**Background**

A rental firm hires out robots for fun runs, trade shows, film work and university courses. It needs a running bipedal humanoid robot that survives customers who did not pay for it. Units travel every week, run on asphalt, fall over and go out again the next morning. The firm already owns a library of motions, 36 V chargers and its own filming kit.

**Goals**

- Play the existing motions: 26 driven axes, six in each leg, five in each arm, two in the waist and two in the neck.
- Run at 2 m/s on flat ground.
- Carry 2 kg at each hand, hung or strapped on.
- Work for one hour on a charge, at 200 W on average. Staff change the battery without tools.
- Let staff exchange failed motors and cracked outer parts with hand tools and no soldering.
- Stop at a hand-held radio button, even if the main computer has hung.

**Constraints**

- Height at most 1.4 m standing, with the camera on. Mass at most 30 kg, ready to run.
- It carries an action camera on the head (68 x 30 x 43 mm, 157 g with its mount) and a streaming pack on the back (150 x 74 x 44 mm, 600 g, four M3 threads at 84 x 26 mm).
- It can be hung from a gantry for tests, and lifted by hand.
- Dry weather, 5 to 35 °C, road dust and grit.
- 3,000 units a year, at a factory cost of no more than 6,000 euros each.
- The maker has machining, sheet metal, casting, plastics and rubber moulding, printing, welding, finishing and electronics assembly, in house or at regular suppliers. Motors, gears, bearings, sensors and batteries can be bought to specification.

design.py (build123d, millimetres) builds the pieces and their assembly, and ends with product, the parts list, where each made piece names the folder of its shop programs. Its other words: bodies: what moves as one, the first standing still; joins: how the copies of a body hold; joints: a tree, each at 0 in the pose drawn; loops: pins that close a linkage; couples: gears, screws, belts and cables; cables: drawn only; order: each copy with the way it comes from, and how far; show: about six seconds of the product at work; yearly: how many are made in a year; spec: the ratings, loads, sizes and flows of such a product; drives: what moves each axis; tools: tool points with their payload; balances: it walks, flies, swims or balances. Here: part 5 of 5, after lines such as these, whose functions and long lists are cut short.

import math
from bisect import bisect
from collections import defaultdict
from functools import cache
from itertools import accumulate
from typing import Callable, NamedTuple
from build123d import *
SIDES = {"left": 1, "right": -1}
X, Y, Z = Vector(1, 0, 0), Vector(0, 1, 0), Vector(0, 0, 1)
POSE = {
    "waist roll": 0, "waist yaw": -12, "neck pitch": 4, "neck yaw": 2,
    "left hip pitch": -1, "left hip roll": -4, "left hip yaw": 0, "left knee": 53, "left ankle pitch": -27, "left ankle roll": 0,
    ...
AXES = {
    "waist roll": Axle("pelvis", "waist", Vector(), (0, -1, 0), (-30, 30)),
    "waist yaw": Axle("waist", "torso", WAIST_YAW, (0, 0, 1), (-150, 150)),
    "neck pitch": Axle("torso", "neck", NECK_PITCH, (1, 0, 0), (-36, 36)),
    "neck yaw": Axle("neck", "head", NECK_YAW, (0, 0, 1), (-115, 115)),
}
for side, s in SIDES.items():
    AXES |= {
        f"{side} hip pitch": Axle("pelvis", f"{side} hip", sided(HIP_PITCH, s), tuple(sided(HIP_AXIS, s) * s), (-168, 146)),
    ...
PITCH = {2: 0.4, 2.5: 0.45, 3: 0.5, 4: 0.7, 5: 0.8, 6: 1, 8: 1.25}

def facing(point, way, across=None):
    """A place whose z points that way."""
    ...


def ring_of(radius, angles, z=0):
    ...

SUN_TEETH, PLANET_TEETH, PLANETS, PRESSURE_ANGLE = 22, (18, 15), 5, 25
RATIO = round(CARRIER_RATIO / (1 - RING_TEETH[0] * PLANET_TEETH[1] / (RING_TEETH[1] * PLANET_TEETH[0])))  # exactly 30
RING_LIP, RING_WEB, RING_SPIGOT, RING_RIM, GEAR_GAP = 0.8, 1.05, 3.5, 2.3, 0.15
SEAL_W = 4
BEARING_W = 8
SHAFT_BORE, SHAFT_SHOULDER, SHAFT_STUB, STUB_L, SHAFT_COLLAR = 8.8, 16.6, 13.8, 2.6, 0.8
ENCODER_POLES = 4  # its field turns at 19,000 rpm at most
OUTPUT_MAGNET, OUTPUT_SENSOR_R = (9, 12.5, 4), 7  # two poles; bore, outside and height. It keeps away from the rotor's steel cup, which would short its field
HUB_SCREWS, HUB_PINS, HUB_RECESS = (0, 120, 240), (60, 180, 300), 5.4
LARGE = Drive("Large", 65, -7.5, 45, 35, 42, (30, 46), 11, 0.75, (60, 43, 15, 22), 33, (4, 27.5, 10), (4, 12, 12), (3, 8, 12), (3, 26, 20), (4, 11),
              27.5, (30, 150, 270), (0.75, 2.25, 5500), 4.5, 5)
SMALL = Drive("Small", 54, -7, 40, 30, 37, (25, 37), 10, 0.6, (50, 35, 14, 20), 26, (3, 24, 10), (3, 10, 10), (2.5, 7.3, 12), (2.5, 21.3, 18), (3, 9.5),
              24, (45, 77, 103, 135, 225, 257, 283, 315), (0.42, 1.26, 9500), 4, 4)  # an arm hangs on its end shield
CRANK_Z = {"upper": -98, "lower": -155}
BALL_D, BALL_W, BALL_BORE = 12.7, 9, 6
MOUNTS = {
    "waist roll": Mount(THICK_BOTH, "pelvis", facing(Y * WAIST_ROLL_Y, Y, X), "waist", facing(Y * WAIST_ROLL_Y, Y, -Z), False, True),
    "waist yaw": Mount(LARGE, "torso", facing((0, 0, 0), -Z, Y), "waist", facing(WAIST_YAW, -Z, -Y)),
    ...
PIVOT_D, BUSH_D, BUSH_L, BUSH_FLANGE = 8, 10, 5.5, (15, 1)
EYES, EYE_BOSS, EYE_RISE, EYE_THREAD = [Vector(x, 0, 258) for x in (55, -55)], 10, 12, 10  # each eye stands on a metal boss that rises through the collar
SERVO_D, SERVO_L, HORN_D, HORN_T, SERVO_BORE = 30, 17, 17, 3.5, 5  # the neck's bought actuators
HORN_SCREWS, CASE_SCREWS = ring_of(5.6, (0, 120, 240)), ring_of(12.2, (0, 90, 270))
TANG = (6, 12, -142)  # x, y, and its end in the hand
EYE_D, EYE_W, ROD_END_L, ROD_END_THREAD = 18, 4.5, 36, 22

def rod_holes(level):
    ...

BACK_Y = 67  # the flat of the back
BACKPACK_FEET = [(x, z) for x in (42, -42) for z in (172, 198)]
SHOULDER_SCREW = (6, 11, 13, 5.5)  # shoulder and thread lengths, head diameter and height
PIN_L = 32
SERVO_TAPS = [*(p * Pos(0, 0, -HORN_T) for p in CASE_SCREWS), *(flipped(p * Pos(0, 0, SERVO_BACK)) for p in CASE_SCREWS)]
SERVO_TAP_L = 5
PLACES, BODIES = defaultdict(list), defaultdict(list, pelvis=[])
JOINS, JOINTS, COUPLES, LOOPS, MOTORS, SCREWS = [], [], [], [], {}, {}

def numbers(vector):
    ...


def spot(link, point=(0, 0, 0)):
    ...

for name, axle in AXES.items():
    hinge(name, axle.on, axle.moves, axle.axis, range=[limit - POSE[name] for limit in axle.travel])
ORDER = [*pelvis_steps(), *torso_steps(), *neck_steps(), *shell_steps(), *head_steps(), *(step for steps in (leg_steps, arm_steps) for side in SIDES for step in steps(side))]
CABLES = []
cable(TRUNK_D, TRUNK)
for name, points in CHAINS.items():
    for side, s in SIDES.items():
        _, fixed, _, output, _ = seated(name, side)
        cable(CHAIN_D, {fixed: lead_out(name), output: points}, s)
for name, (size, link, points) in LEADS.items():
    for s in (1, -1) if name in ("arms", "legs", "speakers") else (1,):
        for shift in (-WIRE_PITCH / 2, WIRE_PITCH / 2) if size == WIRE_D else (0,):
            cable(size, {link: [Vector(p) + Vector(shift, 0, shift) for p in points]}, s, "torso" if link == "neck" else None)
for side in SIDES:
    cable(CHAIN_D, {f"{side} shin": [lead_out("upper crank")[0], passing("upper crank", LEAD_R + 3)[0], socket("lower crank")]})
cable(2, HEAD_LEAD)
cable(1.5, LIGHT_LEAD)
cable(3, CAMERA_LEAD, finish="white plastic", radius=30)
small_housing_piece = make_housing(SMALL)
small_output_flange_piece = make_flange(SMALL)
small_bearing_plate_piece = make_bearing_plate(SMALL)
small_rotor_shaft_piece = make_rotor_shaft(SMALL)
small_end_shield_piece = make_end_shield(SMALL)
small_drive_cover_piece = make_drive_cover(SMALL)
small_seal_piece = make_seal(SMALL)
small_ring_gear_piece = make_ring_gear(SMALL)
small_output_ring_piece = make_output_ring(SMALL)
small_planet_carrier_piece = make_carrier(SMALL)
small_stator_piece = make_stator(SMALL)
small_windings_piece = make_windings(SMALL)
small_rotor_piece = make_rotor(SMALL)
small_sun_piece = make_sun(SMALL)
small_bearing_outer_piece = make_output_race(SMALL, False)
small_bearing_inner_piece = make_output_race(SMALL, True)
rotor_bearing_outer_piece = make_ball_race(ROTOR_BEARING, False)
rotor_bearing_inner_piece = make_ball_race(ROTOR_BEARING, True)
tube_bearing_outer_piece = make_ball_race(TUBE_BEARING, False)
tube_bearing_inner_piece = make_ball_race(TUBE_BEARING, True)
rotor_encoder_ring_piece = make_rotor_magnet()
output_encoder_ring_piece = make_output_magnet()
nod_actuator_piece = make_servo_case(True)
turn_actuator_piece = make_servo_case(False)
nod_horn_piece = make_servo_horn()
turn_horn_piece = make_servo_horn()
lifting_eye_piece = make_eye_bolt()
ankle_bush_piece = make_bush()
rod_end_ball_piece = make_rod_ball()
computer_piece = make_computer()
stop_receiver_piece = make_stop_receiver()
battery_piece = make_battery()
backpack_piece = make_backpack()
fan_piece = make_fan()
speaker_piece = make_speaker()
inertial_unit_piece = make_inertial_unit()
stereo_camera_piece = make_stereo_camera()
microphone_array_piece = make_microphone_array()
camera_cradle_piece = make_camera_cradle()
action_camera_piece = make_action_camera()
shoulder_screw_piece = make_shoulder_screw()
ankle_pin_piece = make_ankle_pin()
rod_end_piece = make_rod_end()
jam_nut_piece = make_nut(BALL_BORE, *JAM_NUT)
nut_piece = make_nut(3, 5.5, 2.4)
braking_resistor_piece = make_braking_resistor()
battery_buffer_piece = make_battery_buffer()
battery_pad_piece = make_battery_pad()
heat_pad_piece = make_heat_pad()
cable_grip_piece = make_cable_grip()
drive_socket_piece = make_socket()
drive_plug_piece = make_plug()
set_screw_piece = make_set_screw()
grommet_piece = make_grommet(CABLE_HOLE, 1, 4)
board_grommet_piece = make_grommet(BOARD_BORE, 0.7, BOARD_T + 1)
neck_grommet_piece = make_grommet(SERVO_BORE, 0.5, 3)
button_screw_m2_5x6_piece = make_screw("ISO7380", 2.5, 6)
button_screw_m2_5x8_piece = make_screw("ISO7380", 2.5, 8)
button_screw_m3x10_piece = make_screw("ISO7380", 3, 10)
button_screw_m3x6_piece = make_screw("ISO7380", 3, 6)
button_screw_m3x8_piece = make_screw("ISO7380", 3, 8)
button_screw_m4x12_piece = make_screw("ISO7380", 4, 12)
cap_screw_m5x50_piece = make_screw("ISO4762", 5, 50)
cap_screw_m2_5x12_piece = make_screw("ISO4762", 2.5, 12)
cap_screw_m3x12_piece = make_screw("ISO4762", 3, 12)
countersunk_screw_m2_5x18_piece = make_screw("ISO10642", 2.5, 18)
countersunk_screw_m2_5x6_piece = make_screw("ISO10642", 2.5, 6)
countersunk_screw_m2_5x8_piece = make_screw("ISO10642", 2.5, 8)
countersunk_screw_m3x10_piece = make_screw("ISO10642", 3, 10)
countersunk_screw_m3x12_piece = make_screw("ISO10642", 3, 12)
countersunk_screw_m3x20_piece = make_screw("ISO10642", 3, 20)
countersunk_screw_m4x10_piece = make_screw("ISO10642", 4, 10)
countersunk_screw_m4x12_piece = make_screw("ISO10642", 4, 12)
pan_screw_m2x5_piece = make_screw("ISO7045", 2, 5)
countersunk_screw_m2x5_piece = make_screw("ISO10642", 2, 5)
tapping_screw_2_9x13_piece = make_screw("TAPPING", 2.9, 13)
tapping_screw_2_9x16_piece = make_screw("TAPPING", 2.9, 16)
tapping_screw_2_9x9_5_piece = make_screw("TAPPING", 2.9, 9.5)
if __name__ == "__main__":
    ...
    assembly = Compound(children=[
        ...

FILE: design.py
        *[place * small_housing_piece for place in PLACES["Small housing"]],  # Small housing
        *[place * small_output_flange_piece for place in PLACES["Small output flange"]],  # Small output flange
        *[place * small_bearing_plate_piece for place in PLACES["Small bearing plate"]],  # Small bearing plate
        *[place * small_rotor_shaft_piece for place in PLACES["Small rotor shaft"]],  # Small rotor shaft
        *[place * small_end_shield_piece for place in PLACES["Small end shield"]],  # Small end shield
        *[place * small_drive_cover_piece for place in PLACES["Small drive cover"]],  # Small drive cover
        *[place * small_seal_piece for place in PLACES["Small seal"]],  # Small seal
        *[place * small_ring_gear_piece for place in PLACES["Small ring gear"]],  # Small ring gear
        *[place * small_output_ring_piece for place in PLACES["Small output ring"]],  # Small output ring
        *[place * small_planet_carrier_piece for place in PLACES["Small planet carrier"]],  # Small planet carrier
        *[place * small_stator_piece for place in PLACES["Small stator"]],  # Small stator
        *[place * small_windings_piece for place in PLACES["Small windings"]],  # Small windings
        *[place * small_rotor_piece for place in PLACES["Small rotor"]],  # Small rotor
        *[place * small_sun_piece for place in PLACES["Small sun"]],  # Small sun
        *[place * small_bearing_outer_piece for place in PLACES["Small bearing outer"]],  # Small bearing outer
        *[place * small_bearing_inner_piece for place in PLACES["Small bearing inner"]],  # Small bearing inner
        *[place * rotor_bearing_outer_piece for place in PLACES["Rotor bearing outer"]],  # Rotor bearing outer
        *[place * rotor_bearing_inner_piece for place in PLACES["Rotor bearing inner"]],  # Rotor bearing inner
        *[place * tube_bearing_outer_piece for place in PLACES["Tube bearing outer"]],  # Tube bearing outer
        *[place * tube_bearing_inner_piece for place in PLACES["Tube bearing inner"]],  # Tube bearing inner
        *[place * rotor_encoder_ring_piece for place in PLACES["Rotor encoder ring"]],  # Rotor encoder ring
        *[place * output_encoder_ring_piece for place in PLACES["Output encoder ring"]],  # Output encoder ring
        *[place * nod_actuator_piece for place in PLACES["Nod actuator"]],  # Nod actuator
        *[place * turn_actuator_piece for place in PLACES["Turn actuator"]],  # Turn actuator
        *[place * nod_horn_piece for place in PLACES["Nod horn"]],  # Nod horn
        *[place * turn_horn_piece for place in PLACES["Turn horn"]],  # Turn horn
        *[place * lifting_eye_piece for place in PLACES["Lifting eye"]],  # Lifting eye
        *[place * ankle_bush_piece for place in PLACES["Ankle bush"]],  # Ankle bush
        *[place * rod_end_ball_piece for place in PLACES["Rod end ball"]],  # Rod end ball
        *[place * computer_piece for place in PLACES["Computer"]],  # Computer
        *[place * stop_receiver_piece for place in PLACES["Stop receiver"]],  # Stop receiver
        *[place * battery_piece for place in PLACES["Battery"]],  # Battery
        *[place * backpack_piece for place in PLACES["Backpack"]],  # Backpack
        *[place * fan_piece for place in PLACES["Fan"]],  # Fan
        *[place * speaker_piece for place in PLACES["Speaker"]],  # Speaker
        *[place * inertial_unit_piece for place in PLACES["Inertial unit"]],  # Inertial unit
        *[place * stereo_camera_piece for place in PLACES["Stereo camera"]],  # Stereo camera
        *[place * microphone_array_piece for place in PLACES["Microphone array"]],  # Microphone array
        *[place * camera_cradle_piece for place in PLACES["Camera cradle"]],  # Camera cradle
        *[place * action_camera_piece for place in PLACES["Action camera"]],  # Action camera
        *[place * shoulder_screw_piece for place in PLACES["Shoulder screw"]],  # Shoulder screw
        *[place * ankle_pin_piece for place in PLACES["Ankle pin"]],  # Ankle pin
        *[place * rod_end_piece for place in PLACES["Rod end"]],  # Rod end
        *[place * jam_nut_piece for place in PLACES["Jam nut"]],  # Jam nut
        *[place * nut_piece for place in PLACES["Nut"]],  # Nut
        *[place * braking_resistor_piece for place in PLACES["Braking resistor"]],  # Braking resistor
        *[place * battery_buffer_piece for place in PLACES["Battery buffer"]],  # Battery buffer
        *[place * battery_pad_piece for place in PLACES["Battery pad"]],  # Battery pad
        *[place * heat_pad_piece for place in PLACES["Heat pad"]],  # Heat pad
        *[place * cable_grip_piece for place in PLACES["Cable grip"]],  # Cable grip
        *[place * drive_socket_piece for place in PLACES["Drive socket"]],  # Drive socket
        *[place * drive_plug_piece for place in PLACES["Drive plug"]],  # Drive plug
        *[place * set_screw_piece for place in PLACES["Set screw"]],  # Set screw
        *[place * grommet_piece for place in PLACES["Grommet"]],  # Grommet
        *[place * board_grommet_piece for place in PLACES["Board grommet"]],  # Board grommet
        *[place * neck_grommet_piece for place in PLACES["Neck grommet"]],  # Neck grommet
        *[place * button_screw_m2_5x6_piece for place in PLACES["Button screw M2.5x6"]],  # Button screw M2.5x6
        *[place * button_screw_m2_5x8_piece for place in PLACES["Button screw M2.5x8"]],  # Button screw M2.5x8
        *[place * button_screw_m3x10_piece for place in PLACES["Button screw M3x10"]],  # Button screw M3x10
        *[place * button_screw_m3x6_piece for place in PLACES["Button screw M3x6"]],  # Button screw M3x6
        *[place * button_screw_m3x8_piece for place in PLACES["Button screw M3x8"]],  # Button screw M3x8
        *[place * button_screw_m4x12_piece for place in PLACES["Button screw M4x12"]],  # Button screw M4x12
        *[place * cap_screw_m5x50_piece for place in PLACES["Cap screw M5x50"]],  # Cap screw M5x50
        *[place * cap_screw_m2_5x12_piece for place in PLACES["Cap screw M2.5x12"]],  # Cap screw M2.5x12
        *[place * cap_screw_m3x12_piece for place in PLACES["Cap screw M3x12"]],  # Cap screw M3x12
        *[place * countersunk_screw_m2_5x18_piece for place in PLACES["Countersunk screw M2.5x18"]],  # Countersunk screw M2.5x18
        *[place * countersunk_screw_m2_5x6_piece for place in PLACES["Countersunk screw M2.5x6"]],  # Countersunk screw M2.5x6
        *[place * countersunk_screw_m2_5x8_piece for place in PLACES["Countersunk screw M2.5x8"]],  # Countersunk screw M2.5x8
        *[place * countersunk_screw_m3x10_piece for place in PLACES["Countersunk screw M3x10"]],  # Countersunk screw M3x10
        *[place * countersunk_screw_m3x12_piece for place in PLACES["Countersunk screw M3x12"]],  # Countersunk screw M3x12
        *[place * countersunk_screw_m3x20_piece for place in PLACES["Countersunk screw M3x20"]],  # Countersunk screw M3x20
        *[place * countersunk_screw_m4x10_piece for place in PLACES["Countersunk screw M4x10"]],  # Countersunk screw M4x10
        *[place * countersunk_screw_m4x12_piece for place in PLACES["Countersunk screw M4x12"]],  # Countersunk screw M4x12
        *[place * pan_screw_m2x5_piece for place in PLACES["Pan screw M2x5"]],  # Pan screw M2x5
        *[place * countersunk_screw_m2x5_piece for place in PLACES["Countersunk screw M2x5"]],  # Countersunk screw M2x5
        *[place * tapping_screw_2_9x13_piece for place in PLACES["Tapping screw 2.9x13"]],  # Tapping screw 2.9x13
        *[place * tapping_screw_2_9x16_piece for place in PLACES["Tapping screw 2.9x16"]],  # Tapping screw 2.9x16
        *[place * tapping_screw_2_9x9_5_piece for place in PLACES["Tapping screw 2.9x9.5"]],  # Tapping screw 2.9x9.5
    ])


# ---------------------------------------------------------------- Product

WHITE, BLACK, RED, WINE = "white", "black", "#c0243c", "#4a0e16"
DIE_CAST = {"Pelvis frame": BLACK, "Waist yoke": BLACK, "hip bracket": BLACK, "Hip frame": BLACK, "thigh beam": BLACK, "shin beam": BLACK, "Foot plate": BLACK, "Ankle crank": BLACK,
            "Torso frame": BLACK, "Carrying handle": WHITE, "Neck yoke": BLACK, "Head bracket": BLACK, "shoulder bracket": RED, "Shoulder frame": RED, "arm beam": WHITE,
            "elbow bracket": WHITE, "Forearm beam": BLACK}
COVERS = {**{f"{link} {half}": WHITE for link in ("Torso", "Pelvis", "Haunch", "thigh", "shin", "arm", "Forearm") for half in ("front", "back")},
          **dict.fromkeys(("cuff", "elbow cover"), WHITE), **dict.fromkeys(("Deltoid front", "Deltoid back", "shoulder cap"), RED), "Ankle guard": WINE,
          **dict.fromkeys(("Head front", "Head back", "hip cap", "Knee cap", "Waist sleeve", "Yoke cover", "Collar", "Neck sleeve", "Microphone pod"), BLACK)}


def made(name, material, finish):
    """A name in small letters stands for a left and a right piece."""
    names = [f"{side.capitalize()} {name}" for side in SIDES] if name.islower() else [name]
    return {n: {"folder": n.lower().replace(" ", "_"), "material": material, "finish": finish} for n in names}


def bought(name, material, finish, grams, threads=()):
    return {"bought": name, "material": material, "finish": finish, "grams": grams, **({"threads": list(threads)} if threads else {})}


def thread(place, size, length, male=False):
    return {"male": male, "d": size, "pitch": PITCH[size], "from": numbers(place.position), "to": numbers((place * Pos(0, 0, -length)).position)}


PIECES = {}
for name, colour in DIE_CAST.items():
    PIECES |= made(name, "aluminium A380", f"{colour} paint")
for name, colour in COVERS.items():
    PIECES |= made(name, "PC-ABS", f"{colour} plastic")
for row in (("hand", "rubber EPDM", "black rubber"), ("Sole", "rubber NR", "black rubber"), ("Shoe upper", "TPU", "black plastic"), ("Visor", "PC", "#101c4c plastic"),
            ("Light guide", "PC", "#78b4ff plastic"), ("Ankle cross", "steel C45", "blackened steel"), ("Upper rod", "steel C45", "blackened steel"),
            ("Lower rod", "steel C45", "blackened steel"), ("Ball stud", "alloy steel 42CrMo4", "blackened steel"), ("Cable tube", "stainless steel 304", "stainless steel"),
            ("Heat pad", "silicone", "grey rubber"), *((f"{name} board", "FR4", "green") for name in ("Drive", "Power", "Pelvis", "Light"))):
    PIECES |= made(*row)
for level in CRANK_Z:
    PIECES[f"{level.capitalize()} rod"]["threads"] = [thread(hole.place, hole.d, hole.tap) for hole in rod_holes(level)]

for g, rating, grams in ((LARGE, 7, (105, 58, 64, 82, 58, 28, 22, 60, 8)), (SMALL, 4.5, (69, 40, 43, 62, 34, 15, 12, 38, 5))):
    size = g.name
    motor = f"frameless torque motor {g.stator[0]} x {g.stator[2]}, bore {g.rotor_bore}, {g.motor[0]} N m, 36 V, with thermistor"
    gears = f"planetary reducer set {g.gear_d} x {g.gear_front - g.well:.0f}, module {g.module}, {PRESSURE_ANGLE} degree teeth, {PLANETS} stepped planets between a fixed and an output ring, {RATIO}:1"
    bearing = f"crossed roller bearing {g.bearing[0]} x {g.bearing[1]} x {BEARING_W}, {rating} kN static, with radial clearance for a shrink fit"
    for name, *row in (("housing", "aluminium 6061-T6", "black anodised"), ("output flange", "aluminium 7075-T6", "aluminium"), ("rotor shaft", "steel C45", "steel"),
                       ("bearing plate", "aluminium 6061-T6", "aluminium"), ("end shield", "aluminium A380", "black paint"), ("drive cover", "PC-ABS", "black plastic")):
        PIECES |= made(f"{size} {name}", *row)
    PIECES |= {f"{size} stator": bought(motor, "laminated silicon steel", "steel", grams[0]),
               f"{size} windings": bought(motor, "copper, potted", "copper", grams[1]),
               f"{size} rotor": bought(motor, "steel ring with neodymium magnets", "nickel", grams[2]),
               f"{size} ring gear": bought(gears, "nitrided steel", "steel", grams[3]),
               f"{size} planet carrier": bought(gears, "hardened steel", "steel", grams[4]),
               f"{size} output ring": bought(gears, "nitrided steel", "steel", grams[7], (thread(p, g.hub[0], RING_SPIGOT + RING_WEB) for p in ring_of(g.hub[1], HUB_SCREWS, g.gear_front + RING_SPIGOT))),
               f"{size} sun": bought(gears, "hardened steel", "steel", grams[8]),
               f"{size} bearing outer": bought(bearing, "bearing steel", "steel", grams[5]),
               f"{size} bearing inner": bought(bearing, "bearing steel", "steel", grams[6]),
               f"{size} seal": bought(f"rotary shaft seal {g.flange} x {g.seal} x {SEAL_W}, NBR", "rubber NBR", "black rubber", 2)}
NOD, TURN = (f"servo actuator {SERVO_D} x 20.5, hollow shaft, 12 V, 2 N m, {mount} mount" for mount in ("foot", "face"))
ROD_END, ROTOR_BALLS = "rod end M6, male, high-angle ball, 6 kN", "ball bearing 6702, 15 x 21 x 4"
TUBE_BALLS = "ball bearing MR128, 8 x 12 x 3.5"
FILM_CAMERA = "action camera with its own battery, on an adhesive mount"
HORN_THREADS = [thread(p, 2.5, HORN_T - 0.1) for p in HORN_SCREWS]
PIECES |= {
    "Rotor bearing outer": bought(ROTOR_BALLS, "bearing steel", "steel", 2),
    "Rotor bearing inner": bought(ROTOR_BALLS, "bearing steel", "steel", 1.5),
    "Tube bearing outer": bought(TUBE_BALLS, "bearing steel", "steel", 0.6),
    "Tube bearing inner": bought(TUBE_BALLS, "bearing steel", "steel", 0.4),
    "Rotor encoder ring": bought(f"encoder ring magnet, {ENCODER_POLES} poles on its face, 25 across, on a steel cup, bore {SHAFT_STUB}", "neodymium and steel", "nickel", 6.5),
    "Output encoder ring": bought(f"encoder ring magnet {' x '.join(map(str, OUTPUT_MAGNET))}, N45, magnetised across, on a steel hub, bore 8", "neodymium and steel", "nickel", 2.3),
    "Drive socket": bought("XT30PW-M board socket, 20 A, 40 A peak", "nylon and brass", "yellow plastic", 1),
    "Drive plug": bought("XT30U-F cable plug, 20 A, 40 A peak", "nylon and brass", "yellow plastic", 1),
    "Nod actuator": bought(NOD, "aluminium", "black", 42),
    "Nod horn": bought(NOD, "steel", "steel", 6, HORN_THREADS),
    "Turn actuator": bought(TURN, "aluminium", "black", 36, (thread(p, 2.5, SERVO_TAP_L) for p in SERVO_TAPS)),
    "Turn horn": bought(TURN, "steel", "steel", 6, HORN_THREADS),
    "Computer": bought("8-core single-board computer with heat sink and its own fan, Wi-Fi 6 and Bluetooth 5.2, 12 V 15 W", "FR4 and aluminium", "black", 80),
    "Stop receiver": bought("radio emergency stop receiver with its hand-held button, two safety relays, 12 V", "PC-ABS", "black plastic", 40),
    "Battery": bought("lithium-ion battery pack 10S2P 36 V 6 Ah 60 A, quick release, with switch, protection and thermistor", "PC-ABS V0", "dark grey plastic", 1400),
    "Battery buffer": bought("self-adhesive rubber buffer 8 x 6, 40 Shore A", "rubber EPDM", "black rubber", 0.35),
    "Battery pad": bought("self-adhesive foam pad 30 x 10 x 5, firm polyurethane, with a slip film", "foam", "black rubber", 0.5),
    "Braking resistor": bought("flat braking resistor in an aluminium case, 100 x 36 x 7, 1.5 ohm, 100 W on a heat sink, 1.5 kW for a second, with a thermostat that opens at 80 C", "aluminium", "aluminium", 55),
    "Backpack": bought("5G streaming encoder with its own battery", "plastic", "black plastic", 600, (thread(facing((x, BACK_Y, z), -Y), 3, 8) for x, z in BACKPACK_FEET)),
    "Fan": bought("axial fan 40 x 40 x 10, 12 V 1 W, 11 m3/h", "pbt, glass-filled", "black plastic", 17),
    "Speaker": bought("loudspeaker 30 x 11, 4 ohm, 3 W", "steel and paper", "black", 15),
    "Inertial unit": bought("6-axis inertial sensor module, RS-485, 9 to 48 V", "aluminium", "black", 5),
    "Stereo camera": bought("wide-angle stereo camera module, USB, 5 V", "FR4 and glass", "black", 10),
    "Microphone array": bought("4-microphone array module, 5 V", "FR4", "green", 1.5),
    "Camera cradle": bought(FILM_CAMERA, "plastic", "black plastic", 12),
    "Action camera": bought(FILM_CAMERA, "plastic and glass", "black plastic", 145),
    "Lifting eye": bought("collar eye bolt M6 x 10, stainless A4, 70 kg", "stainless steel", "stainless steel", 11, [thread(Pos(), 6, EYE_THREAD, True)]),
    "Ankle bush": bought("PTFE-lined steel collar bush, bore 8, 10 outside, 5.5 long", "steel, bronze and PTFE", "bronze", 2),
    "Shoulder screw": bought("shoulder screw 8 x 6, M6, 12.9", "hardened steel", "blackened steel", 9, [thread(Pos(), 6, SHOULDER_SCREW[1], True)]),
    "Ankle pin": {"bought": f"ISO2338 {PIVOT_D}x{PIN_L}"},
    "Set screw": {"bought": "ISO4026 M3x3"},
    "Grommet": bought("slit rubber sleeve grommet for an 11.5 mm hole, bore 9.5", "rubber EPDM", "black rubber", 0.25),
    "Board grommet": bought("rubber sleeve grommet for an 8.6 mm hole, bore 7.2", "rubber EPDM", "black rubber", 0.08),
    "Neck grommet": bought("rubber sleeve grommet for a 5 mm hole, bore 4", "rubber EPDM", "black rubber", 0.05),
    "Cable grip": bought("rubber strain relief clip for flat cable, 9 x 6 x 3.5", "rubber EPDM", "black rubber", 0.2),
    "Rod end": bought(ROD_END, "steel", "blackened steel", 7, [thread(Pos(0, 0, ROD_END_L), BALL_BORE, ROD_END_THREAD, True)]),
    "Rod end ball": bought(ROD_END, "bearing steel", "steel", 4),
    "Jam nut": {"bought": "ISO4035 M6"},
    "Nut": {"bought": "ISO4032 M3"},
    **{piece: {"bought": name, "finish": "blackened steel"} for piece, name in SCREWS.items()},
}

PEAK = {"Large": 60, "Small": 33}  # N m: the motor's peak times the ratio, less a tenth for the gears
SPEED = {"Large": 1090, "Small": 1890}
DRIVES = [{"joint": joint, "by": MOTORS[joint], "rated": 0.7, "peak": 2, "speed": 360, "brake": False} for joint in ("neck pitch", "neck yaw")]
for joint in AXES:
    if mount := MOUNTS.get(joint.removeprefix("left ").removeprefix("right ")):
        DRIVES.append({"joint": joint, "by": MOTORS[joint], "rated": PEAK[mount.drive.name] / 3, "peak": PEAK[mount.drive.name], "speed": SPEED[mount.drive.name], "brake": False})
# The two cranks pitch the foot together, and roll it against each other; each axis names only one of the two motors
for side in SIDES:
    for axis, other, level in (("pitch", "roll", "upper"), ("roll", "pitch", "lower")):
        DRIVES.append({"joint": f"{side} ankle {axis}", "by": MOTORS[f"{side} {level} crank"], "with": f"{side} ankle {other}", "rated": 17, "peak": 50, "speed": 1600, "brake": False})


def stance(seconds, angles):
    return {"move": {joint: angles.get(joint, 0) - POSE[joint] for joint in AXES}, "seconds": seconds}


OTHER_FOOT = {joint.replace("left", "right") if "left" in joint else joint.replace("right", "left"): -angle if joint == "waist yaw" else angle for joint, angle in POSE.items()}
STANDING = {f"{side} {joint}": angle for side in SIDES for joint, angle in (("hip pitch", -8), ("knee", 28), ("ankle pitch", -14), ("shoulder roll", 12), ("elbow", -30))}
WAVE = STANDING | {"right shoulder pitch": -20, "right shoulder roll": 85, "right shoulder yaw": 80, "right elbow": -100, "right forearm roll": -60,
                   "waist yaw": 35, "waist roll": 8, "neck yaw": 60, "neck pitch": -15, "left hip roll": 10, "left ankle roll": -10, "left hip yaw": 20}
SHOW = [*[stance(0.42, OTHER_FOOT), stance(0.42, POSE)] * 3, stance(0.7, STANDING), stance(1, WAVE),
        stance(1, WAVE | {"right elbow": -45, "right forearm roll": 20, "waist yaw": -35, "waist roll": -8, "neck yaw": -60, "neck pitch": 22, "right hip roll": 10, "right ankle roll": -10}),
        stance(1, POSE)]

product = {
    "name": "Running humanoid robot",
    "yearly": 3000,
    "pieces": PIECES,
    "bodies": dict(BODIES),
    "joins": JOINS,
    "joints": JOINTS,
    "loops": LOOPS,
    "couples": COUPLES,
    "drives": DRIVES,
    "tools": [{"on": f"{side.capitalize()} hand-1", "at": spot(f"{side} forearm", (0, 0, TANG[2])), "payload_kg": 2} for side in SIDES],
    "balances": True,
    # Rails, all on the power board:
    #   36 V, 6 A running, 30 A fuse: the battery slides onto a keyed XT60 ("battery plus", "battery minus")
    #   36 V to the drives: behind two switches in series, each of two 100 A MOSFETs; the second brings the rail up in 0.18 s. Every branch has a fuse that its plugs bear:
    #     the braking resistor ("brake"): 20 A, XT30; its chopper takes 29 A in pulses from 44.3 V, which is four large drives braking at rated torque and full speed
    #     each arm ("arms") and the waist's yaw drive: 15 A, XT30
    #     "trunk": the 30 A fuse, XT60 at this end, unbroken through both waist drives to a Powerpole at the pelvis board
    #     from there each leg ("legs"): 20 A, XT30; the waist's roll drive: 15 A, XT30; the inertial unit: 0.5 A
    #   12 V, 5 A: step-down converter, ahead of the MOSFETs; computer, both fans, stop receiver, face light (LIGHT_LEAD), and through a switch both neck actuators
    #   5 V, 0.1 A and 3.3 V, 0.1 A: regulators; stop loop, and the RS-485 transceivers for waist and legs, each arm, and the neck
    # Each of the 24 motors is soldered to its own drive board: a 48 V controller, a bridge for 42 A peak in a phase, the rotor's and the output's
    #   encoder, and the thermistor's input. In a limb, supply and RS-485 run from board to board through the hollow shafts (CHAINS), on plugs for
    #   20 A, 40 A peak. The controller keeps a leg's draw under 40 A and the robot's under 60 A, for a second at most. There are no brakes:
    #   without its supply, each board shorts its motor's windings through the bridge's lower switches, and a capacitor holds those on for 10 seconds.
    # Stop: the stop receiver's two relays each hold one of those switches on ("stop") while its button is out and in range; the computer has no part in it.
    #   Either cuts the 24 drives, and the second the neck too. The braking resistor's thermostat ("thermostat") lies in the feed of both.
    # The stereo camera and the microphones hang on the computer's USB (HEAD_LEAD, four cores), the speakers on its amplifier,
    #   and the inertial unit on the bus of the legs. The action camera feeds the backpack (CAMERA_LEAD).
    "cables": CABLES,
    "order": ORDER,
    "show": SHOW,
    "spec": {"grams": 25750, "volts": 36, "watts": 200, "run_hours": 1},
}
